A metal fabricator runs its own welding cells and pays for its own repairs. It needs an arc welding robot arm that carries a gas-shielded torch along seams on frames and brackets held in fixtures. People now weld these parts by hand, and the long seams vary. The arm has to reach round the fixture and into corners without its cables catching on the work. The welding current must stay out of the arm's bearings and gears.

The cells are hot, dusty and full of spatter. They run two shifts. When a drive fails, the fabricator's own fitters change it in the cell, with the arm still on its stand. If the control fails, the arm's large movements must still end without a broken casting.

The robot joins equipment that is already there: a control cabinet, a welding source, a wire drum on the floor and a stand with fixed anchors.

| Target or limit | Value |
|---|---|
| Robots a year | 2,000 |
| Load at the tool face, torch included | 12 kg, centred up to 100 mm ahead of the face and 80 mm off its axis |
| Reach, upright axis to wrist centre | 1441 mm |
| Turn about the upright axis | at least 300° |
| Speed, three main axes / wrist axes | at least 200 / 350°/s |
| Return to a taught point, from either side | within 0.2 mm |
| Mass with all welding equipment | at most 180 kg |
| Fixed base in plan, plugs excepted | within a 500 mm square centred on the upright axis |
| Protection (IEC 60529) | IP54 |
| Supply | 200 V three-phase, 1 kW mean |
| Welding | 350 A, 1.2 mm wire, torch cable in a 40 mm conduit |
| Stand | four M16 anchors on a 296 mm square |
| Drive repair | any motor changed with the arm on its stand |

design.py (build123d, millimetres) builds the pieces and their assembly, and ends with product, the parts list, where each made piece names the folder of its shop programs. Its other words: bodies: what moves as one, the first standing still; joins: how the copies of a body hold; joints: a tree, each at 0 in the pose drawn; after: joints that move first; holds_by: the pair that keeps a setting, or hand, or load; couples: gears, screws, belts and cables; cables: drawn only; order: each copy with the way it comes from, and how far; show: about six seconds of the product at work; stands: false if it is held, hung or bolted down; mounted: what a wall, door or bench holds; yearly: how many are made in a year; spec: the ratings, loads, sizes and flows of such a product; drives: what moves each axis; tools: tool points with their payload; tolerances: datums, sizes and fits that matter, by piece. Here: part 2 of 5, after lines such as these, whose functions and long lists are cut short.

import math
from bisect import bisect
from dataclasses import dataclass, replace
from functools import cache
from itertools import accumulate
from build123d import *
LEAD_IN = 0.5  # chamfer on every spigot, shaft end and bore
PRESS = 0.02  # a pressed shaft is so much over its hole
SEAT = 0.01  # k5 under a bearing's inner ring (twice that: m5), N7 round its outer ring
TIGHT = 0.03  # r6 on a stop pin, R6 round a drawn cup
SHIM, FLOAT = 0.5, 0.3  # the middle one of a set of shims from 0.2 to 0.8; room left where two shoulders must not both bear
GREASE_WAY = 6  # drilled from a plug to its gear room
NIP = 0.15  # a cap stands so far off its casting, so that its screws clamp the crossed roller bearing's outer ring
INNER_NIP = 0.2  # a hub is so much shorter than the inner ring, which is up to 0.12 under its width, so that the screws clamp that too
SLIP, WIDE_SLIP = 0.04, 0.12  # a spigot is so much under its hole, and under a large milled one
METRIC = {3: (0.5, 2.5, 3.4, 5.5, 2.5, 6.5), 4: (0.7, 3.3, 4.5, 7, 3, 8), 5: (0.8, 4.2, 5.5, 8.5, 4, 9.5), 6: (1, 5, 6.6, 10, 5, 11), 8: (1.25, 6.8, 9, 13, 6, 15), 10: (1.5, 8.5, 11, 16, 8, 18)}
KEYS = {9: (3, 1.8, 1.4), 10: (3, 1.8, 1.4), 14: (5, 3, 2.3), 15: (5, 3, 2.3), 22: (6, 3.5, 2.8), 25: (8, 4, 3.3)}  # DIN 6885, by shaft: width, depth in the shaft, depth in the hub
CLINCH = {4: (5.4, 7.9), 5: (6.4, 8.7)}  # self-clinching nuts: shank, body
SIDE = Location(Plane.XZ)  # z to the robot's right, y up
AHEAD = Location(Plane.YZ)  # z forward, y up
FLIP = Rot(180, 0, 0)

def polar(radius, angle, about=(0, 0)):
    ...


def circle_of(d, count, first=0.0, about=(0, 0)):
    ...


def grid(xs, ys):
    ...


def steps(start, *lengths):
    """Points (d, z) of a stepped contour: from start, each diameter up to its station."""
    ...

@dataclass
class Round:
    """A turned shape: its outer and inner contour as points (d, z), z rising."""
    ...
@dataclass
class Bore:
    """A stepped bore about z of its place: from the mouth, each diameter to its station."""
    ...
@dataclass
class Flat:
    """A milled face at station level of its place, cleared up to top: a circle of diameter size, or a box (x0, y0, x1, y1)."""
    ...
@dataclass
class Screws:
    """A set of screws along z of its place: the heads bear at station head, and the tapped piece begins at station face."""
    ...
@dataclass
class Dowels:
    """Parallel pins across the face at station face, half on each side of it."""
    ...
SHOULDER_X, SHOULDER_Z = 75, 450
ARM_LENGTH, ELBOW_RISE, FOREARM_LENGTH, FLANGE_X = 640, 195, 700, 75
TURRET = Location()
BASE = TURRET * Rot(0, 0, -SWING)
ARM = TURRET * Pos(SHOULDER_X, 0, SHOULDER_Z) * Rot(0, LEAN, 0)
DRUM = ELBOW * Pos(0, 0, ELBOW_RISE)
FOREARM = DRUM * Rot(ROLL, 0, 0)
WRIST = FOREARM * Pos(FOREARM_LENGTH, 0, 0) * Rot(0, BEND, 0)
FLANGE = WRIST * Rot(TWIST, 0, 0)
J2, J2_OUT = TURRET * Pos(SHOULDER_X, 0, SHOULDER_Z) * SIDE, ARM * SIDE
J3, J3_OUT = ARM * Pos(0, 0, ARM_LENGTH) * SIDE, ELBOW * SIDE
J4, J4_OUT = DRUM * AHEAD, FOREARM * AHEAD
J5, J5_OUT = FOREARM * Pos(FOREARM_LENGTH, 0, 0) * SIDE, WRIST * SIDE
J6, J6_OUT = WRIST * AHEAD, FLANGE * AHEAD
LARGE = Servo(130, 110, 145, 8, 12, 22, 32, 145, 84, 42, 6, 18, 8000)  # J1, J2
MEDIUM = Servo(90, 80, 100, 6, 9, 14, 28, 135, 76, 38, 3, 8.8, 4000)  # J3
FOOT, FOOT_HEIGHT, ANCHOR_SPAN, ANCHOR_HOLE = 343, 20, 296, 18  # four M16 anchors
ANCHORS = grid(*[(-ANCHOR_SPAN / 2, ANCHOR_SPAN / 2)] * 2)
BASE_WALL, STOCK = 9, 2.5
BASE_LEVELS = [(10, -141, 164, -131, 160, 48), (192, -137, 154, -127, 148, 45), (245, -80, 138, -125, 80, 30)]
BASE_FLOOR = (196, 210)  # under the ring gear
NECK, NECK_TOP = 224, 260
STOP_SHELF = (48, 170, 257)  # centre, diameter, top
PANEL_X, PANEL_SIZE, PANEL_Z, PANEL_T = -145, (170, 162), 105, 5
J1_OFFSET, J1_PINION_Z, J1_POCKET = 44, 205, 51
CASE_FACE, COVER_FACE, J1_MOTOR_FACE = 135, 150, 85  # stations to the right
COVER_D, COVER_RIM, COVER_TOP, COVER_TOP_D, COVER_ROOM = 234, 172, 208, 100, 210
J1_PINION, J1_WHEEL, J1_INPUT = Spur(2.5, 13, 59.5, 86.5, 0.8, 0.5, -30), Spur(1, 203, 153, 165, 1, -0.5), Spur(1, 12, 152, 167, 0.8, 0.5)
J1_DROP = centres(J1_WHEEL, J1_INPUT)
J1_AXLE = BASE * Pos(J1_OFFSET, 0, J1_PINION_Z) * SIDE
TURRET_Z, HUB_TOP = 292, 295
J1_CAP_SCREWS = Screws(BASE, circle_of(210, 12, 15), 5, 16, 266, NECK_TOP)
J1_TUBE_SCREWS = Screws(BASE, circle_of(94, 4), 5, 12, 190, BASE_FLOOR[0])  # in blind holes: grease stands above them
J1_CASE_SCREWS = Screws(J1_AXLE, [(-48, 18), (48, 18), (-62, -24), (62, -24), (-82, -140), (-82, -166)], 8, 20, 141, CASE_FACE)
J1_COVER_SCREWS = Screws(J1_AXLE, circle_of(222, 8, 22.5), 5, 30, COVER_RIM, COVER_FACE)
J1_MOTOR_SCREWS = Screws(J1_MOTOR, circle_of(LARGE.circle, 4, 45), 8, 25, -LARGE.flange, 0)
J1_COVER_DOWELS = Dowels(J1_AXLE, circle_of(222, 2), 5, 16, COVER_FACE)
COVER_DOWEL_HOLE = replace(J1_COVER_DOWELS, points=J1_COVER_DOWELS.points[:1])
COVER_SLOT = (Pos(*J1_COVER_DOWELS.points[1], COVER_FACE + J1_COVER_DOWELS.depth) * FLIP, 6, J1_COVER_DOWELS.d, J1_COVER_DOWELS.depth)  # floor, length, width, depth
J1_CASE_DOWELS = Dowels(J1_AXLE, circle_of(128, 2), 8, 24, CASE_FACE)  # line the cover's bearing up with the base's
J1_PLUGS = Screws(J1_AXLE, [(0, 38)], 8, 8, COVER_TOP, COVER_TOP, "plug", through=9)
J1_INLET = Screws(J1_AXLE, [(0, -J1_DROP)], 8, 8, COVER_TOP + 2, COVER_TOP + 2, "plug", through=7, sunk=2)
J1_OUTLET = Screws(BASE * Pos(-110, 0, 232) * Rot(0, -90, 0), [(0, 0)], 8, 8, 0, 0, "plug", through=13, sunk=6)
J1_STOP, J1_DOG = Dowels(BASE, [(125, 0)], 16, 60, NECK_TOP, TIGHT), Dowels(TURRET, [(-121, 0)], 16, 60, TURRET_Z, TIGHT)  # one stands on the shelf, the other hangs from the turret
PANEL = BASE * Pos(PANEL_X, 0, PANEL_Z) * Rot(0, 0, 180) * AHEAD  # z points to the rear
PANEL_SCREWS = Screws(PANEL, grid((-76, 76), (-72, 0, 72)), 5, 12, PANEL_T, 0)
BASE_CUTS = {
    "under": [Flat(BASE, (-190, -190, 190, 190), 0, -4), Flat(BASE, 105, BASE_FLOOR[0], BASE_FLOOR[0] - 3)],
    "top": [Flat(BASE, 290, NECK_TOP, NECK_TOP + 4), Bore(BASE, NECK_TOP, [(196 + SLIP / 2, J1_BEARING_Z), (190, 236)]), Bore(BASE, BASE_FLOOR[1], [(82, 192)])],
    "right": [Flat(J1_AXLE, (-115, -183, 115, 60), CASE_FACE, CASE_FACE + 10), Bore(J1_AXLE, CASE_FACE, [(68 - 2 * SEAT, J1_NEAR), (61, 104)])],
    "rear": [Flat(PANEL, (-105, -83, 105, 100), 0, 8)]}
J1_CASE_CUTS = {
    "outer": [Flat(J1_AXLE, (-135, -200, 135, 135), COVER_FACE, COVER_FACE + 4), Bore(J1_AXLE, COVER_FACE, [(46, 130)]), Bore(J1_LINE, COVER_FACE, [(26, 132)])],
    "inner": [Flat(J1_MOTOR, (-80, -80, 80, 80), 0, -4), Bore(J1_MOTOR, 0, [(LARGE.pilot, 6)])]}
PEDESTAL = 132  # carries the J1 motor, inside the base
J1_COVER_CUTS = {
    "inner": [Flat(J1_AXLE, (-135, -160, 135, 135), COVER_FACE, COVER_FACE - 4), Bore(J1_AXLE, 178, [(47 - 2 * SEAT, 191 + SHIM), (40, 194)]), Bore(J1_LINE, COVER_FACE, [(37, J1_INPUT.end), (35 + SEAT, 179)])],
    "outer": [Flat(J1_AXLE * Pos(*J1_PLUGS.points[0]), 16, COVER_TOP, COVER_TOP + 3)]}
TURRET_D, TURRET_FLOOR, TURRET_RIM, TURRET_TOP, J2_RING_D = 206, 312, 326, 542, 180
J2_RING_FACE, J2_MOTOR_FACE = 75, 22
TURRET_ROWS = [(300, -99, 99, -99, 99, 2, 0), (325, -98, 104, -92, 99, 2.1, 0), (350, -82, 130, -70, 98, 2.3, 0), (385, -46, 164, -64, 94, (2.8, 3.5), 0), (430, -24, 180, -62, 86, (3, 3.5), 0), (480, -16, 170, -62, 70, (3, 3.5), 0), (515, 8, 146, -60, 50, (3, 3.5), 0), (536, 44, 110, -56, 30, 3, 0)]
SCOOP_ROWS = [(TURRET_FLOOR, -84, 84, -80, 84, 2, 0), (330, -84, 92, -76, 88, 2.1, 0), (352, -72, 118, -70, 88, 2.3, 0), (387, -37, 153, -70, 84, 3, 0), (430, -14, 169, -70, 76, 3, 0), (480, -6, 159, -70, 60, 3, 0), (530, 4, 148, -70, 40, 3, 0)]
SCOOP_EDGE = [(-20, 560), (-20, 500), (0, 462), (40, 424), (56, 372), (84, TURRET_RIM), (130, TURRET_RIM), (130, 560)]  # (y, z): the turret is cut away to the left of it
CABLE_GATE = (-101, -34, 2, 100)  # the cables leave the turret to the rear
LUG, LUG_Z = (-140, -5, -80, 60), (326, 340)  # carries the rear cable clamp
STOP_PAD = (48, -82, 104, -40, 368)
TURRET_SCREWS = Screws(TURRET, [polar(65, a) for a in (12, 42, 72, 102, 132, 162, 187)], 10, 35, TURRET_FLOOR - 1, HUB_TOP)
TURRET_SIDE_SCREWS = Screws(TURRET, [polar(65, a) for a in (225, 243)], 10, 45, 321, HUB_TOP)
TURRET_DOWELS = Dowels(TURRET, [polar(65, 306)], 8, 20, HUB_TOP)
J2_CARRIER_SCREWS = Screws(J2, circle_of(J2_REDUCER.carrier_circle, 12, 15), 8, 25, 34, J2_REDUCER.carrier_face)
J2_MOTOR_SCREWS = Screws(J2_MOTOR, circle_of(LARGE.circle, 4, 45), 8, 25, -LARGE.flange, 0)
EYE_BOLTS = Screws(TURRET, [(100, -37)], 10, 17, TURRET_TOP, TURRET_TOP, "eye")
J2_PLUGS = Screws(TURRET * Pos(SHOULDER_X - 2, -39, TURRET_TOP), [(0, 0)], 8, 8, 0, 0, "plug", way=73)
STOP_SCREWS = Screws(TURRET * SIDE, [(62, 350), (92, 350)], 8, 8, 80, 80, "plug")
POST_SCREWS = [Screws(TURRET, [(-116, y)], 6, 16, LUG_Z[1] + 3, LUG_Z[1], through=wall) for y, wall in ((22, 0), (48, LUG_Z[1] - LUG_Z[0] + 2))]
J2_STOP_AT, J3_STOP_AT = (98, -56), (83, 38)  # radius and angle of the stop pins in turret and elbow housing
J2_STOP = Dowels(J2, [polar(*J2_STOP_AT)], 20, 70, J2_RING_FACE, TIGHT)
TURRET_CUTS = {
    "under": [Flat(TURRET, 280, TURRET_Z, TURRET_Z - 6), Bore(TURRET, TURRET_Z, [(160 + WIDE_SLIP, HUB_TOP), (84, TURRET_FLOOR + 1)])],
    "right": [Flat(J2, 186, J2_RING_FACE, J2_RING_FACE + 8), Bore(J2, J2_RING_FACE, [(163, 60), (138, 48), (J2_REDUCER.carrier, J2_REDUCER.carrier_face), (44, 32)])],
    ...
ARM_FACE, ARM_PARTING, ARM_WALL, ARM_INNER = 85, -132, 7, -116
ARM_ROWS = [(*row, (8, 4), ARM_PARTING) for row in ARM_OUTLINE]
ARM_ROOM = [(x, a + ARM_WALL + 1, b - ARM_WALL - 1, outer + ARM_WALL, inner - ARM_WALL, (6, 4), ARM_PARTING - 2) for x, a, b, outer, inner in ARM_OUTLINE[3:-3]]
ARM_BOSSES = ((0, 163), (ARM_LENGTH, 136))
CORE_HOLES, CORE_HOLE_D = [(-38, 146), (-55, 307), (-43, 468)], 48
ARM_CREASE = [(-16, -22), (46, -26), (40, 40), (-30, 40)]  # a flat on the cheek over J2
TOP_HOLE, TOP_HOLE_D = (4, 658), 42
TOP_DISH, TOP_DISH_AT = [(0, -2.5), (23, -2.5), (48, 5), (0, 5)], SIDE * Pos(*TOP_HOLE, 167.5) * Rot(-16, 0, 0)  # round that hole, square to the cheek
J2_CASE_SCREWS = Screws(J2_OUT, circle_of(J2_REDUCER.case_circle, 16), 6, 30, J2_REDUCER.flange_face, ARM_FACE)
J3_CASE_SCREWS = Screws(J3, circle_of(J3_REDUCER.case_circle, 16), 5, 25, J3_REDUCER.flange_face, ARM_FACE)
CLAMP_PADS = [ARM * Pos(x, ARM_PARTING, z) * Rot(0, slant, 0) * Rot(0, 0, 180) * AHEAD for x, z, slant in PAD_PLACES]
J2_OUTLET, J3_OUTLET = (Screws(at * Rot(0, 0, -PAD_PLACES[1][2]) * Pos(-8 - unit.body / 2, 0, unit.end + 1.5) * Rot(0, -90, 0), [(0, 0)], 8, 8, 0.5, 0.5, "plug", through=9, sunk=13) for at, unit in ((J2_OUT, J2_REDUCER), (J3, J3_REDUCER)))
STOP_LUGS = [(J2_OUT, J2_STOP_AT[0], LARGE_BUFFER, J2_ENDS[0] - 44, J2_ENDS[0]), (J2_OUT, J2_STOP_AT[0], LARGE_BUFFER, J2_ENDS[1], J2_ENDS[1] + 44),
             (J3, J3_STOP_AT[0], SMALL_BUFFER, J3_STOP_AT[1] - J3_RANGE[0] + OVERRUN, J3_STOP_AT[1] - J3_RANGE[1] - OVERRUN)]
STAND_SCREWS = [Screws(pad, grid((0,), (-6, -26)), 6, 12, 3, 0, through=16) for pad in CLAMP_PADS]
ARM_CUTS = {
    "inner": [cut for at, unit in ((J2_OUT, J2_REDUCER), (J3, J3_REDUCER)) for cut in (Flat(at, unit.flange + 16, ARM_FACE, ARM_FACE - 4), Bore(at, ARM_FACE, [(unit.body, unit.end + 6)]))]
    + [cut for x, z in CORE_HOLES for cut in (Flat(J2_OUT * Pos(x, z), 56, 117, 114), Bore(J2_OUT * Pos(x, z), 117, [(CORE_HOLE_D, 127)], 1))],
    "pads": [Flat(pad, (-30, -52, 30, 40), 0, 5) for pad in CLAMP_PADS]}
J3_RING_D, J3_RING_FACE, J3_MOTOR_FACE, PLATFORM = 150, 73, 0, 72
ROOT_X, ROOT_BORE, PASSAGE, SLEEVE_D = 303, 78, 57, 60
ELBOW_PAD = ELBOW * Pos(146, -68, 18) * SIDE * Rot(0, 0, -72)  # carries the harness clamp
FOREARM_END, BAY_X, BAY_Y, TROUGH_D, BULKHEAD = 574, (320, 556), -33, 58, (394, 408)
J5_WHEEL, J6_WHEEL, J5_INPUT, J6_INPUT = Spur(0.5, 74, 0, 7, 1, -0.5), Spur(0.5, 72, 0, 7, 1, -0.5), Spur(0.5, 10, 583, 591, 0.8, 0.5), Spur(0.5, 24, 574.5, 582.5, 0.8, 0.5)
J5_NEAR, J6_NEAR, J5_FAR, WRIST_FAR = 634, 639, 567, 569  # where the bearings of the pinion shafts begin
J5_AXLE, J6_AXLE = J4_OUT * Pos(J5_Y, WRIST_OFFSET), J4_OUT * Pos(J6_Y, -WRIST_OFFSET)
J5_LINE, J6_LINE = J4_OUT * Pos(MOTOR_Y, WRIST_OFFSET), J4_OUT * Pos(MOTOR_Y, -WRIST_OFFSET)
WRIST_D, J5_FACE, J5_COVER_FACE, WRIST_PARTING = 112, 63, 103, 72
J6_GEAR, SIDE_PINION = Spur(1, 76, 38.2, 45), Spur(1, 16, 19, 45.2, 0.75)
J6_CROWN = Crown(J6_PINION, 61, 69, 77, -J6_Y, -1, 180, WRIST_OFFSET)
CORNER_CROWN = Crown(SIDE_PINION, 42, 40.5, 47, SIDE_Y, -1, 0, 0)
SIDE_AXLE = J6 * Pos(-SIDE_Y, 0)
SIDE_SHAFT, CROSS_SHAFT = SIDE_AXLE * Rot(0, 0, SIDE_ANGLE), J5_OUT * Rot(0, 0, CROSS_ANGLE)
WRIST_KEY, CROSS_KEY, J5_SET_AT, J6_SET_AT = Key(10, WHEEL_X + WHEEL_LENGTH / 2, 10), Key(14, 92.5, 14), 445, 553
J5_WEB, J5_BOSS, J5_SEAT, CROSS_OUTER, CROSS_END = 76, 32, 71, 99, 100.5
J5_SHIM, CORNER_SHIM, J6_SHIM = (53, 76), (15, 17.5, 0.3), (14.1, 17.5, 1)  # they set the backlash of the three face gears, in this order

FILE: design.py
CROSS_BLANK = Round(steps(CORNER_CROWN.top, (CORNER_CROWN.outer, J5_FACE - CORNER_SHIM[2]), (15 + SEAT, 84 - FLOAT), (CROSS_KEY.shaft + PRESS, CROSS_END)), steps(CORNER_CROWN.top, (CORNER_CROWN.inner, 56.5), (0, CROSS_END)), 0.3)
# A stud in the cross shaft's thread draws this gear on to its press fit, so that no bearing takes the force
J6_RING = Round(steps(84 + J6_SHIM[2], (26, J6_CROWN.top), (J6_CROWN.outer, CROSS_OUTER - 0.6), (28.5, CROSS_OUTER), (25 + SEAT, 105.5)), steps(84 + J6_SHIM[2], (CROSS_KEY.shaft, CROSS_END + 0.5), (20.5, 105.5)), 0.3)
J6_WEB, CROSS_WASHER = 94.6, (5.3, 20, 1.5)
WRIST_COVER = Round(steps(98, (94 - SLIP, 99.2), (91.6, 101.4), (94 - SLIP, J5_COVER_FACE), (110, 107)) + [(106, 110)], steps(98, (84, 101), (37 + SLIP / 2, 106 + SHIM), (33, 107.2), (0, 110)))
TILT_D, TILT_Y, J6_REAR, J6_FACE, J6_SQUARE, J6_CORNERS = 92, (30, 57.5), 31, 66, 105, 117
SIDE_PINION_SHAFT = Round(steps(-36, (10 + SEAT / 2, -31), (12.5, SIDE_PINION.start), (SIDE_PINION.tip, SIDE_PINION.end), (7 - SEAT / 2, 54.6)), edge=0.3)  # the needles run on its ground end
SIDE_NEAR = 45.8
SIDE_PLUG = Round(steps(-43, (19 - SLIP, -36)), steps(-43, (0, -38), (15, -36)))  # pushed up to the bearing and set in retaining compound
J6_GEAR_BLANK = Round(steps(33.5, (62, J6_GEAR.start), (J6_GEAR.tip, J6_GEAR.end), (73 - SEAT, 57)), steps(33.5, (PASSAGE, 57)), 0.3)  # nothing stands over the teeth's root, so the hob runs through
J6_COLLAR = Round(steps(49, (78, 55.5), (85, 58), (80 - SEAT, 60)), steps(49, (73, 57), (PASSAGE, 60)), 0.3)  # centres the gear in the bearing, and clamps its inner ring
TOOL_FLANGE = Round(steps(60 + INNER_NIP, (80 + SEAT, J6_FACE), (85, FLANGE_X)), steps(60 + INNER_NIP, (PASSAGE, FLANGE_X)))
J6_CAP_T, TOOL_CIRCLE = 6.5, 72
J6_CAP_CUTS = {"front": [Bore(J6, J6_FACE + J6_CAP_T, [(93, 68), (89.5, 60.5)])]}

J5_CAP_SCREWS = Screws(J5, [polar(48.5, a) for a in (0, 45, 90, 135, 225, 270, 315)], 3, 8, 61.2, J5_FACE)
J5_RING_SCREWS = Screws(J5_OUT, circle_of(61, 8, 22.5), 4, 12, J5_WEB - 1.5, J5_SEAT - INNER_NIP)
WRIST_COVER_SCREWS = Screws(J5, [polar(50.5, a) for a in (0, 45, 90, 135, 225, 270, 315)], 3, 10, 106.5, J5_COVER_FACE)
CROSS_SCREWS = Screws(CROSS_SHAFT, [(0, 0)], 5, 10, CROSS_END + 0.5 + CROSS_WASHER[2], CROSS_END, "ISO7380")
J6_CAP_SCREWS = Screws(J6, [polar(52.5, a + b) for a in (45, 135, 225, 315) for b in (-9, 9)], 3, 10, J6_FACE + 3.3, J6_FACE - NIP)
J6_CAP_DOWELS = Dowels(J6, circle_of(106, 2, 45), 3, 10, J6_FACE - NIP)  # centre the seal
J6_GEAR_SCREWS = Screws(J6_OUT, circle_of(66, 8, 22.5), 3, 20, 71, 57)
TOOL_SCREWS = Screws(J6_OUT, circle_of(TOOL_CIRCLE, 8), 4, 20, 89.5, FLANGE_X)
TOOL_DOWELS = Dowels(J6_OUT, [polar(TOOL_CIRCLE / 2, 101)], 3, 10, FLANGE_X)
# Grease goes in at the motors' pinions and comes out beside the J6 gear
WRIST_INLET = Screws(FOREARM * SIDE * Pos(584, -13, 38) * FLIP, [(0, 0)], 8, 8, 0, 0, "plug", sunk=9, way=25)
WRIST_OUTLET = Screws(WRIST * SIDE * Pos(47.5, 0, -48) * FLIP, [(0, 0)], 8, 8, 0, 0, "plug", through=9, sunk=6)
WRIST_CUTS = {
    "inner": [Flat(J5, 126, J5_FACE, J5_FACE - 4), Bore(J5, J5_FACE, [(90, 64.8), (86, 71), (81, 74)])],
    "outer": [Flat(J5, 112, J5_COVER_FACE, J5_COVER_FACE + 8), Bore(J5, J5_COVER_FACE, [(94, 73)])],
    "end": [Flat(J4_OUT, (-125, -70, -20, 70), FOREARM_END, FOREARM_END - 4), *(Bore(at, FOREARM_END, [(gear.tip + 1.5, 592), (28 - SEAT, near + 7), (22, near + 9), (16, 664)]) for at, gear, near in ((J5_AXLE, J5_WHEEL, J5_NEAR), (J6_AXLE, J6_WHEEL, J6_NEAR))),
            *(Bore(at, FOREARM_END, [(16, 592)]) for at in (J5_LINE, J6_LINE))]}
TILT_HUB = Round(steps(TILT_Y[1], (70 + SEAT, J5_RING_SCREWS.face)))
J5_TRACK = Round(steps(TILT_Y[1], (75, 62.3)) + [(74.4, J5_FACE)], steps(TILT_Y[1], (70 - PRESS, J5_FACE)), 0.3)  # a hard ring for the J5 seal, and the bearing's shoulder
TILT_CUTS = {
    "hub": [Flat(J5_OUT, 90, J5_RING_SCREWS.face, 75), Bore(J5_OUT, J5_RING_SCREWS.face, [(52, 51)])],
    "front": [Flat(J6, 140, J6_FACE - NIP, J6_FACE + 5), Bore(J6, J6_FACE - NIP, [(96, 58), (91, 54.5), (79, 37.5), (70, 33), (PASSAGE + 1, 26)])],
    "rear": [Flat(SIDE_AXLE, 80, -43, -48), Bore(SIDE_AXLE, -43, [(19 - SEAT, -30), (18.5, SIDE_NEAR), (11 - TIGHT, 55.3)])]}

# ---------------------------------------------------------------- torch
NECK_D, NECK_BORE, JACKET_D, NECK_START, NECK_STRAIGHT, NECK_RADIUS, NECK_ANGLE, NECK_TAIL = 18, 10, 22, 275, 75, 60, 50, 26
TORCH_MOUNT = Round(steps(73.5, (96, 97)), steps(73.5, (85 + SLIP, FLANGE_X), (41, 95), (44, 97)))
MOUNT_HOLES, MOUNT_HOLE = grid((80, 91), (-30, 30, 150, 210)), (3, 3)  # in the rim: station, angle; diameter, depth
# The disc insulates the torch from the robot: no screw passes right through it. It is solid, as the mounts of through-arm torches are:
# the controller feels a collision in the motors' currents, and stops the drives and the arc
TORCH_DISC = Round(steps(95.2, (44 - 0.1, 97), (64, 123), (46 - 0.1, 125)), steps(95.2, (41, 125)), 0.3)
TORCH_HOUSING = Round(steps(123, (62, 230)) + steps(236, (46, 281)), steps(123, (46, 222), (36, 281)))
TORCH_SLEEVE = Round(steps(218, (42, 222), (36 + 0.08, 276), (35.9, 289)), steps(218, (32, 276), (30.4, 289)))  # closed behind the housing's window
POWER_BLOCK = Round(steps(214, (36, 218), (32 + 0.08, 274), (30, 301)), steps(214, (8, NECK_START), (NECK_D + SLIP, 301)))
TORCH_PIN, TORCH_PIN_AT = Round(steps(10.5, (6 - SLIP, 22.5))), 243  # through housing, sleeve and block, which warm up
NOSE_CONE = Round(steps(281, (46, 292)) + [(27, 318)], steps(281, (34.5, 302), (JACKET_D, 318)))  # insulates the clamp
NOSE_FLUTES, NOSE_FLUTE_D, NOSE_FLUTE = 8, 6, [Vector(d / 2 + 2.6, 0, z) for d, z in NOSE_CONE.outside[-2:]]  # for the fingers: how many, their ball, its way
NOSE_THREAD = (36, 1.5, 9)  # on the sleeve: diameter, pitch, depth
# The block's end is slit along and across, and clamps the neck; an O-ring behind the slits keeps the gas in
CLAMP_AT, CLAMP_FROM, CLAMP_SLIT, NECK_GROOVE = 296, 290, 1, (20.4, 279, 281.2)
NECK_SCREWS = Screws(FLANGE, [(CLAMP_AT, -10)], 4, 16, 6.6, -CLAMP_SLIT / 2, through=12.5)
NECK_THREAD, NECK_FLAT, JACKET_ENDS = 21, 7.9, (302, -9)  # the jacket reaches from the clamp into the nozzle's insulator
NECK_CUTS = {"notch": [Flat(FLANGE * SIDE, (CLAMP_AT - 2.2, -10, CLAMP_AT + 2.2, 10), NECK_FLAT, 10, 2)]}  # the clamp's screw lies in it, and so clocks the neck and keeps it in
POWER_THREAD = Screws(J6_OUT * Pos(0, 0, 214) * FLIP, [(0, 0)], 10, 14, 0, 0, "pin")  # takes the torch cable's end
POWER_HEXAGON, POWER_PIN_LENGTH = (22, 94, 104), 117  # across, from, to: it stands clear of the housing for a spanner
DISC_SCREWS, TORCH_SCREWS = Screws(J6_OUT, circle_of(53, 4, 67.5), 4, 20, 111, 123), Screws(J6_OUT, circle_of(53, 4, 22.5), 4, 30, 81, 97)
MOUNT_CUTS = {"notches": [Flat(J6_OUT * Rot(0, 0, angle), (TOOL_CIRCLE / 2, -7, 56, 7), TOOL_SCREWS.head, 98, 3) for angle in (0, 180)]}
NOZZLE_AT = J6_OUT * Pos(0, NECK_RADIUS, NECK_START + NECK_STRAIGHT) * Rot(-NECK_ANGLE, 0, 0) * Pos(0, -NECK_RADIUS, NECK_TAIL)  # the neck's end
# The nozzle screws on to a brass seat. The diffuser clamps that to the neck between a washer and a spatter guard of alumina, which insulate it
# and lead its heat back to the neck; the insulator only covers the joint
NOZZLE_THREAD, SEAT_THREAD = (22, 1, 20), (16, 32)  # diameter, pitch, depth; from, to
NOZZLE_WASHER = (15, 22, 3)
NOZZLE_SEAT = Round(steps(NOZZLE_WASHER[2], (22, 12), (25, 14), (20.6, SEAT_THREAD[0]), (NOZZLE_THREAD[0], SEAT_THREAD[1])), steps(NOZZLE_WASHER[2], (18 + WIDE_SLIP, SEAT_THREAD[1])), 0.3)
SPATTER_GUARD = Round(steps(NOZZLE_WASHER[2] + FLOAT, (18, SEAT_THREAD[1]), (20.7, 48)), steps(NOZZLE_WASHER[2] + FLOAT, (15, 36), (17.4, 48)), 0.2)
INSULATOR = Round(steps(-12, (27, 12)), steps(-12, (JACKET_D, JACKET_ENDS[1]), (NECK_D - 0.06, 0), (22.2, 12)))
DIFFUSER = Round(steps(-18, (12, -3), (9.5, 0.5), (15 - WIDE_SLIP, 36), (17, 40), (13, 56)), steps(-18, (5, 56)))  # M12 into the neck
GAS_WAY, GAS_HOLES, DIFFUSER_FLATS = (7, 63.5), (43.5, 4), (11, 49)  # round the liner: diameter, depth; station, diameter; across, from
TIP_SCREW = Screws(NOZZLE_AT, [(0, 0)], 6, 8, 56, 56, "tip")
NOZZLE = Round([(25, 14), (25, 58), (19, 84)], [(21, 14), (21, 54), (16, 80), (16, 84)], 0.3)
WIRE_D, STICK_OUT = 1.2, 10
SENSOR_PLATE = FLANGE * Pos(0, 29, 0) * SIDE  # the bracket's inner face, on the left of the torch
SENSOR_OUTLINE, SENSOR_T = [(140, -11), (140, 11), (300, 11), (340, -8), (350, -42), (328, -84), (308, -68), (285, -16)], 6
SENSOR = SENSOR_PLATE * Pos(331, -57, 0) * Rot(0, 0, 55)
SENSOR_PLATE_SCREWS = Screws(SENSOR_PLATE, grid((155, 210), (0,)), 5, 12, -SENSOR_T, 0, "ISO7380", through=7)
TORCH_CUTS = {"flat": [Flat(SENSOR_PLATE, (110, -22, 250, 22), 0, -3, 5)]} | {  # on each side a window and two flutes
    side: [Flat(at, (258.5, -26, 265.5, 26), 15, 24, 3), *(Flat(at, (238, z - 1.3, 261, z + 1.3), 20, 23, 1.2) for z in (-9, 9))] for side, at in (("right", FLANGE * SIDE), ("left", FLANGE * SIDE * FLIP))}
SENSOR_SOCKET = Screws(FLANGE * FLIP, [(136, 0)], 8, 8, 31, 31, "socket", through=10)
SENSOR_SCREWS = Screws(SENSOR, grid((-6, 6), (-3, 9)), 4, 12, -SENSOR_T, 0, "ISO7380")

# ---------------------------------------------------------------- wire feeder and cable clamps
FEEDER_X, FEEDER_Y, FEEDER_Z, FEEDER_BEVEL, FEEDER_SEAM, SHEET = (-94, 124), 70, (-98, 44), 30, -10, 3
TRAY_SIDES, SADDLE_X, SADDLE_TOP, HOOD_BOTTOM = (-48, -14), (-82, 116), -72, -68  # tops of the right and the left wall
SADDLE_Z = PLATFORM - ELBOW_RISE
TRAY_SCREWS = [Screws(DRUM * SIDE, grid((-68, -44, 76, 100), (-82,)), 5, 10, side * (FEEDER_Y + 3), side * (FEEDER_Y - SHEET), "ISO7380") for side in (1, -1)]
HOOD_SCREWS = Screws(DRUM * SIDE, grid((-78, 108), (-58,)), 4, 10, FEEDER_Y + SHEET, FEEDER_Y - SHEET, "ISO7380")
HINGE_X = (-55, 85)
HINGES, HINGE_PIN = [DRUM * Pos(x, FEEDER_SEAM, FEEDER_Z[1]) for x in HINGE_X], Pos(0, 0, 5) * AHEAD
HINGE_SCREWS = [Screws(at, grid((-12.5, 12.5), (-12.5, 12.5)), 4, 10, 4, -SHEET, "ISO7380") for at in HINGES]
LATCH = DRUM * Pos(10, FEEDER_Y, TRAY_SIDES[1]) * Rot(0, 0, 180) * SIDE
LATCH_PIN = Pos(0, -38, 6) * AHEAD
LATCH_SCREWS = Screws(LATCH, [(-6, 9), (6, 9), (0, -16), (0, -28)], 4, 8, 2, -SHEET, "ISO7380")
DRIVE_SCREWS = Screws(DRUM, grid((-30, 70), (-40, 10)), 5, 14, FEEDER_Z[0], FEEDER_Z[0] + SHEET, "ISO7380")
VALVE_SCREWS = Screws(DRUM, grid((-74, -56), (36,)), 4, 10, FEEDER_Z[0], FEEDER_Z[0] + SHEET, "ISO7380")
FEED_MOTOR = DRUM * Pos(25, 0, -43) * SIDE
FEED_MOTOR_SCREWS = Screws(FEED_MOTOR, circle_of(56, 3, -90)[:1] + circle_of(56, 2), 5, 25, 8, 24)
FEED_ROLLS, FEED_ROLL_D = grid((-5, 55), (-15.5, 15.5)), 30
GUIDE_RADIUS, GUIDE_ANGLE, GUIDE_DEPTH, GUIDE_HALF, GUIDE_WALL = 190, 71, 54, 16, 3
GUIDE = DRUM * Pos(FEEDER_X[0], 0, -GUIDE_RADIUS) * SIDE  # at the centre of the guide's arc
GUIDE_END = GUIDE * Rot(0, 0, GUIDE_ANGLE) * Pos(0, GUIDE_RADIUS) * Rot(0, -90, 0)  # z points out along the conduit
GUIDE_BORE, LINER_D = 12, 4  # a liner leads the wire through the guide, and another through the torch
GUIDE_BOSSES = [polar(inset, a, polar(GUIDE_RADIUS + r, 90 + a)) for a, inset in ((0, -18), (GUIDE_ANGLE / 2, 0), (GUIDE_ANGLE, 18)) for r in (-21, 21)]
GUIDE_COLLAR = (7, 10, 7)  # the coupling's square collar: from, to, half its width
GUIDE_HALVES = [GUIDE, GUIDE * Rot(0, 0, GUIDE_ANGLE) * Rot(0, 180, 0)]
GUIDE_SCREWS, GUIDE_END_SCREWS = Screws(GUIDE, GUIDE_BOSSES[2:], 4, 40, GUIDE_HALF, -GUIDE_HALF, "ISO7380"), Screws(GUIDE, GUIDE_BOSSES[:2], 4, 45, GUIDE_HALF + SHEET, -GUIDE_HALF - SHEET, "ISO7380")
GUIDE_BRACKET_SCREWS = Screws(J4, grid((-36, 36), (-21, 21)), 4, 10, FEEDER_X[0] - SHEET, FEEDER_X[0] + SHEET, "ISO7380")
GUIDE_BRACKET, FEEDER_PORTS, FEEDER_PORT_D = (30, -46, 30), [(-46, -66), (-12, -66)], 22  # its reach, its end, half its height
HARNESS_D, BUNDLE_D, BRANCH_D, CONDUIT_D, WIRE_TUBE_D = 14, 35, 16, 40, 11
STAND_LENGTH, STAND_Y, STAND_FOOT, STAND_FACE = 135, (-36, 4), -10, 19
POST_X, POST_Y, POST_TOP = (-104, -142, -205), (-62, 68), 410
HARNESS_CLAMP, BUNDLE_CLAMP, CLAMP_WIDTH = (HARNESS_D, 54, 42, 36, (-8, 8)), (BUNDLE_D, 71, 52, 58, (0,)), 30  # bore, length, screw span, height, where the bores lie
HARNESS_SEATS = [TURRET * Pos(-186, 38, POST_TOP) * Rot(0, 0, 90), *(at * Pos(STAND_FACE, -16, 37) * Rot(0, 90, 0) for at in CLAMP_PADS), ELBOW_PAD]
BUNDLE_SEATS = [TURRET * Pos(-186, -25, POST_TOP) * Rot(0, 0, 90), *(at * Pos(STAND_FACE, -16, 100) * Rot(0, 90, 0) for at in CLAMP_PADS)]
# The wire is live, so its inlet in the post's upright is all plastic; the conduit from the wire drum plugs in from the front
WIRE_INLET = TURRET * Pos(POST_X[1] - 1.5, 50, 376) * Rot(0, -90, 0)
INLET_THREAD, INLET_NUT = (16, 1.5, 22), (22, 5)  # diameter, pitch, length; across flats, height
HARNESS_SCREWS = [Screws(at, circle_of(HARNESS_CLAMP[2], 2), 6, 50, HARNESS_CLAMP[3], -3) for at in HARNESS_SEATS[:3]]
ELBOW_CLAMP_SCREWS = Screws(ELBOW_PAD, circle_of(HARNESS_CLAMP[2], 2), 6, 45, HARNESS_CLAMP[3], 0, through=22)
BUNDLE_SCREWS = [Screws(at, circle_of(BUNDLE_CLAMP[2], 2), 6, 70, BUNDLE_CLAMP[3], -3) for at in BUNDLE_SEATS]

# ---------------------------------------------------------------- connector panel
WELD_SOCKET_AT = (20, 33)
CONNECTOR, BATTERY_BOX, WELD_SOCKET = PANEL * Pos(-42, 0, PANEL_T), PANEL * Pos(24, -39, PANEL_T), PANEL * Pos(*WELD_SOCKET_AT, PANEL_T)
CONNECTOR_CUT, BATTERY_CUT, BATTERY_DEPTH, WELD_SOCKET_D, CELL = (35, 112), 60, 56, 42, (26, 50)  # size 24B housing; IEC LR14 cells
# Its six modules: two of 3 x 40 A for J1 and J2, two of 6 x 16 A for J3 to J6, two of 12 x 10 A for brakes and encoders; the frame takes the earth
MODULE_PITCH, MODULES = 14.7, 2 * [(4, grid((-10, 0, 10), (0,)))] + 2 * [(2.5, grid((-9, 0, 9), (-3, 3)))] + 2 * [(1.6, grid((-9, -3, 3, 9), (-4, 0, 4)))]
CELLS = grid((-13.8, 13.8), (-13.8, 13.8))
CONNECTOR_SCREWS = Screws(CONNECTOR, grid((-16, 16), (-65, 65)), 4, 8, 4, 0, through=PANEL_T)
BATTERY_SCREWS = Screws(BATTERY_BOX, grid((-36, 36), (0,)), 4, 12, 8, 0, through=PANEL_T)
WELD_SOCKET_SCREWS = Screws(WELD_SOCKET, grid((-29, 29), (0,)), 4, 8, 4, 0, through=PANEL_T)
EARTH_SCREWS = Screws(PANEL, [(24, 64)], 5, 6, -1, 0, through=PANEL_T)  # its tip comes out clear of every flange
EARTH_LUG = EARTH_SCREWS.places(0)[0] * Rot(0, 0, -90)
BOARD, BOARD_SIZE, BOARD_T, BOARD_HOLE = BATTERY_BOX * Pos(0, 0, -BATTERY_DEPTH - 4) * FLIP, (50, 30), 1.6, 3.2
BOARD_SCREWS = Screws(BOARD, grid((-21, 21), (0,)), 3, 8, BOARD_T, 0)
# A shelf on the panel carries the clamps of J1's fixed side, so that the twist ends there and not in the terminals; the cables are rated for 360 degrees a metre
SHELF_T, MOTOR_CABLE_D = 10, 10
SHELF = BASE * Pos(PANEL_X, 0, PANEL_Z + WELD_SOCKET_AT[1] - BUNDLE_CLAMP[3] / 2)  # on its top, at the panel
SHELF_OUTLINE = [(0, -57), (46, -57), (46, -20), (80, 2), (80, 60), (46, 60), (46, 18), (0, 18)]
SHELF_CUTS = {"foot": [Flat(PANEL, (-30, -20, 70, 20), 0, 3)]}
MOTOR_CABLE_CLAMP = (MOTOR_CABLE_D, *HARNESS_CLAMP[1:3], BUNDLE_CLAMP[3] - HARNESS_CLAMP[3], (0,))  # the harness clamp is stacked on it
BASE_BUNDLE_SEAT, MOTOR_CABLE_SEAT = (SHELF * Pos(*at) * Rot(0, 0, -90) for at in ((28, -WELD_SOCKET_AT[0]), (63, 32)))
BASE_HARNESS_SEAT = MOTOR_CABLE_SEAT * Pos(0, 0, MOTOR_CABLE_CLAMP[3])
SHELF_SCREWS = Screws(PANEL, grid((-8, 20, 48), (SHELF.position.Z - SHELF_T / 2 - PANEL_Z,)), 5, 16, PANEL_T, 0)
BASE_CLAMP_SCREWS = [Screws(at, circle_of(size[2], 2), 6, 70, BUNDLE_CLAMP[3], 0, through=SHELF_T) for at, size in ((BASE_BUNDLE_SEAT, BUNDLE_CLAMP), (MOTOR_CABLE_SEAT, HARNESS_CLAMP))]
J2_DRAW_SCREW, J3_DRAW_SCREW = Screws(J2, [(0, 0)], 6, 60, 102, J2_MOTOR_FACE + LARGE.shaft_length), Screws(J3_OUT, [(0, 0)], 5, 80, 100, J3_MOTOR_FACE + MEDIUM.shaft_length)


# ================================================================ features
def turn(outline, at=Location(), mode=Mode.ADD):
    """Revolves a half section of points (r, z) about z of that place."""
    with BuildSketch(Plane(at * SIDE)) as half:
        with BuildLine():
            Polyline(*outline, close=True)
        make_face()
    revolve(half.sketch, Axis(at.position, Plane(at).z_dir), mode=mode)


def prism(sketch, z0, z1, at=Location(), mode=Mode.ADD):
    extrude(sketch.moved(at * Pos(0, 0, z0)), z1 - z0, dir=Plane(at).z_dir, mode=mode)

def rods(d, z0, z1, at=Location(), points=((0, 0),), mode=Mode.ADD):
    with BuildSketch() as circles:
        with Locations(*points):
            Circle(d / 2)
    prism(circles.sketch, z0, z1, at, mode)


def box(x0, y0, x1, y1, corner=0.0):
    return polygon([(x0, y0), (x1, y0), (x1, y1), (x0, y1)], corner)


def polygon(points, corner=0.0):
    with BuildSketch() as outline:
        with BuildLine():
            Polyline(*points, close=True)
        make_face()
        if corner:
            fillet(outline.vertices(), corner)
    return outline.sketch


def octagon(x0, y0, x1, y1, cut, corner=0.0):
    return polygon([(x0 + cut, y0), (x1 - cut, y0), (x1, y0 + cut), (x1, y1 - cut), (x1 - cut, y1), (x0 + cut, y1), (x0, y1 - cut), (x0, y0 + cut)], corner)


def blend(levels, at=Location(), mode=Mode.ADD):
    """Straight walls through sketches, each given with its station."""
    loft([sketch.moved(at * Pos(0, 0, z)) for z, sketch in levels], ruled=True, mode=mode)


DRAFT = math.tan(math.radians(2))


def pad(size, z0, z1, at=Location(), corner=6.0, mode=Mode.ADD):
    """A drafted block that has that size (x0, y0, x1, y1) at z1 and grows toward z0."""
    x0, y0, x1, y1 = size
    grow = abs(z1 - z0) * DRAFT
    blend([(z0, box(x0 - grow, y0 - grow, x1 + grow, y1 + grow, corner + grow)), (z1, box(*size, corner))], at, mode)


def boss(d, z0, z1, at=Location(), mode=Mode.ADD):
    """A drafted round that has diameter d at z1 and grows toward z0."""
    turn([(0, z0), (d / 2 + abs(z1 - z0) * DRAFT, z0), (d / 2, z1), (0, z1)], at, mode)


def section(x, y0, y1, z0, z1, n, mid, slope):
    """The outline across X at x: y0 to y1 wide at height mid, z0 to z1 high. n (above, below): 2 is an ellipse, 6 nearly square. Both halves lean in from mid by slope, the draft."""
    y, half, edges = (y0 + y1) / 2, (y1 - y0) / 2, []
    for high, power in zip((z1 - mid, z0 - mid), n):
        lean = min(slope * abs(high), 0.6 * half)
        turns = [k * math.pi / 400 for k in range(401)]
        rise = [abs(math.sin(t)) ** (2 / power) if 0 < k < 400 else 0 for k, t in enumerate(turns)]
        fine = [Vector(x, y + (half - lean * r) * math.copysign(abs(math.cos(t)) ** (2 / power), math.cos(t)), mid + high * r) for t, r in zip(turns, rise)]
        run = [0, *accumulate((b - a).length for a, b in zip(fine, fine[1:]))]
        spots = [(bisect(run, s := run[-1] * k / 12) - 1, s) for k in range(1, 12)]
        points = [fine[0], *(fine[i] + (fine[i + 1] - fine[i]) * ((s - run[i]) / (run[i + 1] - run[i])) for i, s in spots), fine[-1]]
        ways = [Vector(0, -lean, way * high).normalized() * (run[-1] / 12) for way in (1, -1)]
        edges.append(Edge.make_spline(points, ways, parameters=list(range(13)), scale=False))
    return Wire(edges)


def even(rows):
    """Rows at even steps, on curves that pass through the given ones and never overshoot them."""
    flat = [(*r[:5], *(r[5] if isinstance(r[5], tuple) else (r[5], r[5])), r[6]) for r in rows]
    gaps = [math.hypot(b[0] - a[0], max(abs(v - u) for u, v in zip(a[1:5], b[1:5]))) for a, b in zip(flat, flat[1:])]
    rates = [[(v - u) / h for u, v in zip(a, b)] for a, b, h in zip(flat, flat[1:], gaps)]
    slopes = [rates[0], *([2 * p * q / (p + q) if p * q > 0 else 0 for p, q in zip(a, b)] for a, b in zip(rates, rates[1:])), rates[-1]]
    out, count = [], min(max(round(sum(gaps) / 15), 14), 50)
    for i in range(count):
        s, k = i * sum(gaps) / (count - 1), 0
        while k < len(gaps) - 1 and s > gaps[k]:
            s, k = s - gaps[k], k + 1
        t, h = s / gaps[k], gaps[k]
        r = [(1 + 2 * t) * (1 - t) ** 2 * a + t * (1 - t) ** 2 * h * p + t * t * (3 - 2 * t) * b + t * t * (t - 1) * h * q for a, b, p, q in zip(flat[k], flat[k + 1], slopes[k], slopes[k + 1])]
        out.append((*r[:5], (r[5], r[6]), r[7]))
    return out


def sculpt(rows, plane=Plane.XY, mode=Mode.ADD):
    """A smooth body along X of the plane, through rows (x, y0, y1, z0, z1, n, mid)."""
    rows = even(rows)
    near = [(rows[max(k - 1, 0)], rows[min(k + 1, len(rows) - 1)]) for k in range(len(rows))]
    steep = [min(math.hypot(1, max(abs(b[1] - a[1]), abs(b[2] - a[2])) / (b[0] - a[0])), 4) for a, b in near]
    add(Solid.make_loft([section(*r, DRAFT * s).moved(plane.location) for r, s in zip(rows, steep)]), mode=mode)


def lying(outline, at):
    """A turned shape whose axis lies in the parting plane y = 0; its two end faces are roofed, for draft."""
    (_, start), (_, end), wide = outline[0], outline[-1], max(r for r, _ in outline) + 1
    with BuildPart(mode=Mode.PRIVATE) as shape:
        turn(outline, at * Rot(0, 0, -80))
        lean = wide * DRAFT
        prism(polygon([(0, start), (wide, start + lean), (wide, end - lean), (0, end), (-wide, end - lean), (-wide, start + lean)]), -wide, wide, at * SIDE, Mode.INTERSECT)
    add(shape.part)


UPRIGHT = Plane((0, 0, 0), x_dir=(0, 0, 1), z_dir=(0, 1, 0))  # rows run up; across them forward, then to the left


def machine(frame, cuts):
    """Takes the milled faces and the bores off a casting that lies in that frame."""
    for cut in (cut for side in cuts.values() for cut in side):
        at = frame.inverse() * cut.at
        if isinstance(cut, Bore):
            wall = [(d / 2, z) for d, z in steps(cut.mouth + cut.way * LEAD_IN, *cut.sizes)]
            mouth, over = wall[0][0] + LEAD_IN, cut.mouth - cut.way * cut.above
            turn([(0, over), (mouth, over), (mouth, cut.mouth), *wall, (0, wall[-1][1])], at, Mode.SUBTRACT)
        elif isinstance(cut.size, tuple):
            prism(box(*cut.size, cut.corner), cut.level, cut.top, at, Mode.SUBTRACT)
        else:
            rods(cut.size, cut.level, cut.top, at, mode=Mode.SUBTRACT)


def holes(outline, places):
    with BuildPart(mode=Mode.PRIVATE) as hole:
        turn(outline)
    with Locations(*places):
        add(hole.part, mode=Mode.SUBTRACT)


def drilled(d, depth, at):
    """A blind hole that ends in the drill's point."""
    holes([(0, 1), (d / 2, 1), (d / 2, -depth), (0, -depth - 0.3 * d)], [at])


def tapped(frame, *sets):
    for screws in sets:
        r, core = screws.d / 2, METRIC[screws.d][1] / 2
        end = [(0, -screws.thread)] if screws.through else [(core, -screws.thread), (core, -screws.drilled), (0, -screws.drilled - 0.36 * core)]
        holes([(0, 0), (r, 0), (r, -screws.thread), *end], [frame.inverse() * at for at in screws.places(screws.face)])


def cleared(frame, *sets, sunk=0.0):
    """Clearance holes; sunk: counterbored so far above the heads' seat."""
    for screws in sets:
        r, wide = METRIC[screws.d][2] / 2, METRIC[screws.d][5] / 2
        top = [(0, sunk), (wide, sunk), (wide, 0)] if sunk else [(0, 0)]
        holes([*top, (r, 0), (r, -screws.grip), (0, -screws.grip)], [frame.inverse() * at for at in screws.places()])


def clinched(frame, *sets):
    for screws in sets:
        holes([(0, 0), (CLINCH[screws.d][0] / 2, 0), (CLINCH[screws.d][0] / 2, SHEET), (0, SHEET)], [frame.inverse() * at for at in screws.places(screws.face)])


def reamed(frame, *sets):
    for pins in sets:
        drill = pins.d / 2 - 0.1
        half = [(pins.d / 2, pins.depth), (drill, pins.depth), (drill, pins.depth + 0.6), (0, pins.depth + 0.6 + 0.36 * drill)]
        holes([(r, -z) for r, z in half[::-1]] + half, [frame.inverse() * pins.at * Pos(x, y, pins.face) for x, y in pins.points])


def reamed_through(frame, pins, station):
    rods(pins.d, pins.face, station, frame.inverse() * pins.at, pins.points, Mode.SUBTRACT)


def port(frame, *plugs):
    """A grease plug's spot face and thread, and the way that leads on from it."""
    for plug in plugs:
        at = frame.inverse() * plug.places()[0]
        tapped(frame, plug)
        for d, station in ((METRIC[plug.d][5], plug.sunk), (GREASE_WAY, -plug.way)):
            if station:
                rods(d, 0, station, at, mode=Mode.SUBTRACT)


def teeth(gear):
    """Puts a rim of involute teeth in the place of the blank's rim."""
    step, low, count = 360 / gear.teeth, max(gear.root, gear.base), 3 if gear.teeth > 20 else 8
    sizes, core = [low + (gear.tip - low) * (k / (count - 1)) ** 1.5 for k in range(count)], 0 if gear.helix else 0.45 * gear.root

    def flank(k, side):
        return [polar(d / 2, k * step + side * math.degrees(gear.half(d))) for d in (gear.root, *sizes)]

    with BuildSketch() as rim:
        with BuildLine():
            sides = [(flank(k, -1), flank(k, 1), flank(k + 1, -1)) for k in range(gear.teeth)]
            lines = [pair for up, down, following in sides for pair in (up[:2], (up[-1], down[-1]), down[:2], (down[0], following[0])) if pair[0] != pair[1]]
            curves = [[Vector(p) for p in side[1:]] for tooth in sides for side in tooth[:2]]
            add([Edge.make_line(*pair) for pair in lines] + [Edge.make_spline(curve) if count > 3 else Edge.make_three_point_arc(*curve) for curve in curves])
        make_face()
        if core:
            Circle(core, mode=Mode.SUBTRACT)
    turn([(core, gear.start), (gear.tip, gear.start), (gear.tip, gear.end), (core, gear.end)], mode=Mode.SUBTRACT)
    if gear.helix:
        add(Pos(0, 0, gear.start) * Solid.extrude_linear_with_rotation(rim.face(), (0, 0, 0), (0, 0, gear.end - gear.start), gear.wound(gear.end)))
    else:
        prism(rim.sketch, gear.start, gear.end)


def flared(neck):
    """Turns the neck behind a pinion."""
    (first, centre, second), aside, out = neck.centres, Vector(0, neck.way * neck.fillet), Vector(neck.pinion.tip, 0)
    with BuildSketch(Plane.XZ) as relief:
        with BuildLine():
            down = TangentArc(first - aside, first - Vector(neck.fillet, 0), tangent=(-1, 0))
            swell = TangentArc(down @ 1, second + (second - centre).normalized() * neck.fillet, tangent=down % 1)
            up = TangentArc(swell @ 1, second + aside, tangent=swell % 1)
            Polyline(up @ 1, up @ 1 + out, down @ 0 + out, down @ 0)
        make_face()
    revolve(relief.sketch, Axis.Z, mode=Mode.SUBTRACT)


def crown_gap(gear):
    """One gap of a face gear, lofted along x through sections of two flanks and a round root."""
    module, offset = gear.pinion.module, abs(Vector(gear.middle, gear.offset).rotate(Axis.Z, -gear.skew).Y)
    past = 0.3 if gear.skew else 0.1
    near, far = math.sqrt(gear.inner ** 2 / 4 - (offset + 1.4 * module) ** 2) - past, math.sqrt(gear.outer ** 2 / 4 - max(offset - 1.7 * module, 0) ** 2) + past
    over, low = gear.top + gear.way * 0.02, gear.axle - gear.way * gear.pinion.tip / 2
    levels, sections = [over + (low - over) * k / 4 for k in range(5)], []
    for x in (near + (far - near) * k / 8 for k in range(9)):
        left, right = (Edge.make_spline([Vector(x, gear.flank(x, z, side), z) for z in levels], parameters=list(range(5))) for side in (-1, 1))
        width = (right @ 1 - left @ 1).length
        root = Edge.make_bezier(left @ 1, left @ 1 + (left % 1) * 0.45 * width, right @ 1 + (right % 1) * 0.45 * width, right @ 1)
        sections.append(Wire([left, root, right, Edge.make_line(right @ 0, left @ 0)]))
    return Solid.make_loft(sections)


def crown_teeth(gear):
    with PolarLocations(0, gear.teeth, gear.heading + gear.skew):
        add(crown_gap(gear), mode=Mode.SUBTRACT)


def blind_slot(floor, length, width, depth):
    with BuildSketch() as slot:
        SlotOverall(length, width)
    prism(slot.sketch, 0, depth + 1, floor, Mode.SUBTRACT)


def key_seat(key):
    blind_slot(key.place, key.length, *KEYS[key.shaft][:2])


def keyway(shaft, z0, z1):
    width, _, depth = KEYS[shaft]
    prism(box(0, -width / 2, shaft / 2 + depth, width / 2), z0, z1, mode=Mode.SUBTRACT)


def radial(station, angle=0):
    """A place on a shaft's axis whose z points outward."""
    return Rot(0, 0, angle) * Pos(0, 0, station) * Rot(0, 90, 0)


def folded(line, t, z0, z1, at=Location()):
    """Sheet of thickness t, bent at an inner radius t along the middle line given by its corners."""
    with BuildSketch() as edge:
        with BuildLine():
            FilletPolyline(*line, radius=1.5 * t)
        trace(line_width=t)
    prism(edge.sketch, z0, z1, at)


# ================================================================ castings: skin with its stock, room inside, finished piece
@cache
def base_skin():
    panel = PANEL_SIZE[0] / 2
    with BuildPart() as skin:
        pad((-FOOT / 2, -FOOT / 2, FOOT / 2, FOOT / 2), -STOCK, FOOT_HEIGHT, corner=22)
        blend([(z, octagon(rear, right, front, left, cut, 10)) for z, rear, front, right, left, cut in BASE_LEVELS])
        boss(NECK, 200, NECK_TOP + STOCK)
        boss(STOP_SHELF[1], 225, STOP_SHELF[2], Pos(STOP_SHELF[0], 0))
        boss(40, 205, NECK_TOP + STOCK, Pos(*J1_STOP.points[0]))
        pad((J1_OFFSET - 90, -CASE_FACE - 1.5, J1_OFFSET + 74, -100), 12, 244)  # for the gear case
        pad((PANEL_X - 1.5, -panel, -100, panel), 12, 190)  # for the panel
    return skin.part


@cache
def base_room():
    axle, w = BASE.inverse() * J1_AXLE, BASE_WALL
    with BuildPart() as room:
        blend([(z, octagon(rear + w + 2, right + w + 6, front - w, left - w, cut - 4, 8)) for z, (_, rear, front, right, left, cut) in zip((-STOCK - 1, 182), BASE_LEVELS)] + [(BASE_FLOOR[0] - 2, octagon(-104, -102, 126, 128, 26, 8))])
        turn([(0, 49), (25, 49), (34, 60), (41, 85), (41, 130), (0, 130)], axle, Mode.SUBTRACT)  # boss round the pinion
        rods(18, 110, 130, axle, J1_CASE_SCREWS.points[2:], Mode.SUBTRACT)
        turn([(0, 190), (38, 190), (38, BASE_FLOOR[1]), (92, BASE_FLOOR[1]), (98, 214), (98, 236), (92.5, 240), (92.5, NECK_TOP + 4), (0, NECK_TOP + 4)])  # gear room
        turn([(0, 56.5), (J1_POCKET / 2 - 3, 56.5), (J1_POCKET / 2, 59.5), (J1_POCKET / 2, CASE_FACE + 12), (0, CASE_FACE + 12)], axle)
        prism(box(-68, -J1_DROP - 68, 68, -J1_DROP + 68, 10), 60, CASE_FACE + 12, axle)  # motor window
        prism(box(-83, -J1_DROP - 21, -60, -J1_DROP + 21, 4), 60, CASE_FACE + 12, axle)  # its socket passes here
        prism(box(-66, -72, 66, 72, 10), -30, 12, BASE.inverse() * PANEL)  # panel window
    return room.part


def make_base():
    with BuildPart() as base:
        add(base_skin())
        add(base_room(), mode=Mode.SUBTRACT)
        machine(BASE, BASE_CUTS)
        rods(ANCHOR_HOLE, 0, FOOT_HEIGHT, points=ANCHORS, mode=Mode.SUBTRACT)
        tapped(BASE, J1_CAP_SCREWS, J1_TUBE_SCREWS, J1_CASE_SCREWS, PANEL_SCREWS)
        port(BASE, J1_OUTLET)
        reamed(BASE, J1_CASE_DOWELS, J1_STOP)
    return base.part


def keyhole(d, tail, corner=8):
    """A circle with a tail (x0, y0, x1) that hangs from it."""
    with BuildSketch() as outline:
        add(Face(Wire.make_circle(d / 2)), rotation=-90)
        add(box(*tail, 0))
        fillet(outline.vertices(), corner)
    return outline.sketch


@cache
def j1_gear_case_skin():
    motor, half = Pos(0, -J1_DROP), PEDESTAL / 2
    with BuildPart() as skin:
        blend([(CASE_FACE - STOCK, keyhole(COVER_D - 1.4, (-93.3, -179.3, 73.3))), (COVER_FACE + STOCK, keyhole(COVER_D, (-94, -180, 74)))])
        pad((-half + 3, -half + 3, half - 3, half - 3), CASE_FACE, J1_MOTOR_FACE - STOCK, motor, 10)
        turn([(0, J1_MOTOR_FACE - 4), (52.5, J1_MOTOR_FACE - 4), (50, 129), (45, 134), (0, 134)], motor, Mode.SUBTRACT)
    return skin.part


def make_j1_gear_case():
    half = PEDESTAL / 2
    with BuildPart() as case:
        add(j1_gear_case_skin())
        with BuildSketch(Plane.XY.offset(CASE_FACE)):  # the face that lies on the base
            Rectangle(2 * COVER_D, 2 * COVER_D)
            add(box(-half, -J1_DROP - half, half, -J1_DROP + half, 12), mode=Mode.SUBTRACT)
        extrude(amount=-4, mode=Mode.SUBTRACT)
        machine(J1_AXLE, J1_CASE_CUTS)
        cleared(J1_AXLE, J1_CASE_SCREWS, sunk=9)
        tapped(J1_AXLE, J1_COVER_SCREWS, J1_MOTOR_SCREWS)
        reamed(J1_AXLE, J1_COVER_DOWELS)
        reamed_through(J1_AXLE, J1_CASE_DOWELS, COVER_FACE)
    return case.part


@cache
def j1_cover_skin():
    low, r = COVER_FACE - STOCK, COVER_D / 2
    with BuildPart() as skin:
        turn([(0, low), (r, low), (r - 1, COVER_RIM), (r - 9, COVER_RIM + 6), (COVER_TOP_D / 2, COVER_TOP + 1), (0, COVER_TOP + 1)], Rot(0, 0, -90))
        pad((-27, -J1_DROP - 24, 27, 0), low, COVER_TOP + 3)  # hood over the motor's pinion
        pad((-31, -4, 31, 20), 200, COVER_TOP + 7, corner=4)
        for angle in (0, 45, 90, 135, 180, 225, 315):  # ribs
            blend([(COVER_RIM, box(52, -7, r - 4, 7, 3)), (COVER_TOP - 1, box(53, -3.5, 62, 3.5, 3))], Rot(0, 0, angle))
        for x, y in J1_COVER_SCREWS.points:  # lugs round the screws' heads
            pad((r - 20, -8, r - 2, 8), COVER_RIM - 2, COVER_RIM + 8, Rot(0, 0, math.degrees(math.atan2(y, x))), 3)
        turn([(0, low - 1), (COVER_ROOM / 2 + 0.7, low - 1), (COVER_ROOM / 2, 169), (100, 174), (48, COVER_TOP - 7), (33, COVER_TOP - 7), (31, 178), (21, 178), (20, 188), (18, 191), (0, 191)], mode=Mode.SUBTRACT)
        pad((-17, -J1_DROP + 24, 17, -40), low - 1, COVER_TOP - 5, mode=Mode.SUBTRACT)
        pad((-23, -J1_DROP, 23, -J1_DROP + 24), COVER_TOP - 4, J1_INPUT.end + 1)  # carries the bearing of the motor's pinion
        boss(28, low - 1, COVER_TOP - 5, Pos(0, -J1_DROP), Mode.SUBTRACT)
    return skin.part


def make_j1_cover():
    with BuildPart() as cover:
        add(j1_cover_skin())
        machine(J1_AXLE, J1_COVER_CUTS)
        cleared(J1_AXLE, J1_COVER_SCREWS, sunk=9)
        port(J1_AXLE, J1_PLUGS, J1_INLET)
        reamed(J1_AXLE, COVER_DOWEL_HOLE)
        blind_slot(*COVER_SLOT)
    return cover.part


@cache
def turret_skin():
    with BuildPart() as skin:
        sculpt(TURRET_ROWS, UPRIGHT)
        lying([(0, TURRET_Z - 5.5), (TURRET_D / 2, TURRET_Z - 5.5), (TURRET_D / 2, 304), (88, 314), (0, 314)], Rot(0, 0, 90))
        boss(J2_RING_D, 0, J2_RING_FACE + STOCK, J2 * Rot(0, 0, -90))
        pad((-67, -67, 67, 67), 0, 46, J2, 14)  # motor seat
        pad((-16, 60, 40, TURRET_TOP - SHOULDER_Z + 1), 0, 62, J2)  # under the lifting eye
        pad((STOP_PAD[0], 322, STOP_PAD[2], STOP_PAD[4]), 0, -STOP_PAD[1], SIDE)
        pad((LUG[0], LUG_Z[0], LUG[2], LUG_Z[1] + 1), 0, -LUG[3], SIDE, 4)
        pad((78, -25, J2_STOP_AT[0] + 19, 25), 0, J2_RING_FACE + STOCK, J2 * Rot(0, 0, J2_STOP_AT[1]), 8)
        blend([(y, box(-133 + 4 * less, TURRET_Z - 3 + less, -86 - less, 332 - less, 2)) for y, less in ((-27, 1), (0, 0), (27, 1))], SIDE)  # carries the J1 dog
    return skin.part


@cache
def turret_room():
    with BuildPart() as room:
        sculpt(SCOOP_ROWS, UPRIGHT)
        prism(box(-120, -100, 200, SCOOP_EDGE[0][0] + 0.5), 300, 560, mode=Mode.SUBTRACT)  # the wall that carries J2 stays
        with BuildSketch(Plane.YZ.offset(-101)):
            add(polygon(SCOOP_EDGE, 14))
        extrude(amount=295)
        prism(box(*CABLE_GATE, 12), LUG_Z[1] + 3, 560)
    return room.part


def make_turret():
    with BuildPart() as turret:
        add(turret_skin())
        add(turret_room(), mode=Mode.SUBTRACT)
        machine(TURRET, TURRET_CUTS)
        cleared(TURRET, TURRET_SCREWS, sunk=3)
        cleared(TURRET, TURRET_SIDE_SCREWS, sunk=110)
        cleared(TURRET, J2_CARRIER_SCREWS)
        tapped(TURRET, J2_MOTOR_SCREWS, EYE_BOLTS, STOP_SCREWS, *POST_SCREWS)
        port(TURRET, J2_PLUGS)
        reamed(TURRET, TURRET_DOWELS, J1_DOG, J2_STOP)
    return turret.part


@cache
def lower_arm_skin():
    with BuildPart() as skin:
        sculpt(ARM_ROWS, UPRIGHT)
        for z, d in ARM_BOSSES:
            boss(d, -ARM_PARTING - 2, ARM_FACE - STOCK, Pos(0, 0, z) * SIDE * Rot(0, 0, -90 if z else 90))
        blend([(150, polygon(ARM_CREASE, 8)), (181, polygon([(0.9 * x + 1, 0.9 * z) for x, z in ARM_CREASE], 8))], SIDE)
        turn(TOP_DISH, TOP_DISH_AT, Mode.SUBTRACT)
        for at in CLAMP_PADS:
            blend([(-10, box(-14, -44, 20, 30, 6)), (2, box(-11, -38, 13, 24, 5))], ARM.inverse() * at)
        for at, radius, buffer, start, end in STOP_LUGS:
            corners = [polar(buffer[1] / 2, angle + side * 90, polar(radius + out, angle)) for angle, side, out in ((start, 1, -22), (start, 1, 9), (end, -1, 9), (end, -1, -22))]
            for length, toward, taper in ((-ARM_PARTING - ARM_FACE - 2, 1, 2), (6, -1, 25)):
                extrude(polygon(corners, 5).moved(ARM.inverse() * at * Pos(0, 0, -ARM_PARTING)), length, dir=(0, toward, 0), taper=taper)
    return skin.part


@cache
def lower_arm_room():
    with BuildPart() as room:
        sculpt(ARM_ROOM, UPRIGHT)
        rods(CORE_HOLE_D - 5, 112, 140, SIDE, CORE_HOLES)
        rods(TOP_HOLE_D, 140, 182, SIDE, [TOP_HOLE])
    return room.part


def make_lower_arm():
    with BuildPart() as arm:
        add(lower_arm_skin())
        add(lower_arm_room(), mode=Mode.SUBTRACT)
        machine(ARM, ARM_CUTS)
        tapped(ARM, J2_CASE_SCREWS, J3_CASE_SCREWS, *STAND_SCREWS)
        port(ARM, J2_OUTLET, J3_OUTLET)
    return arm.part
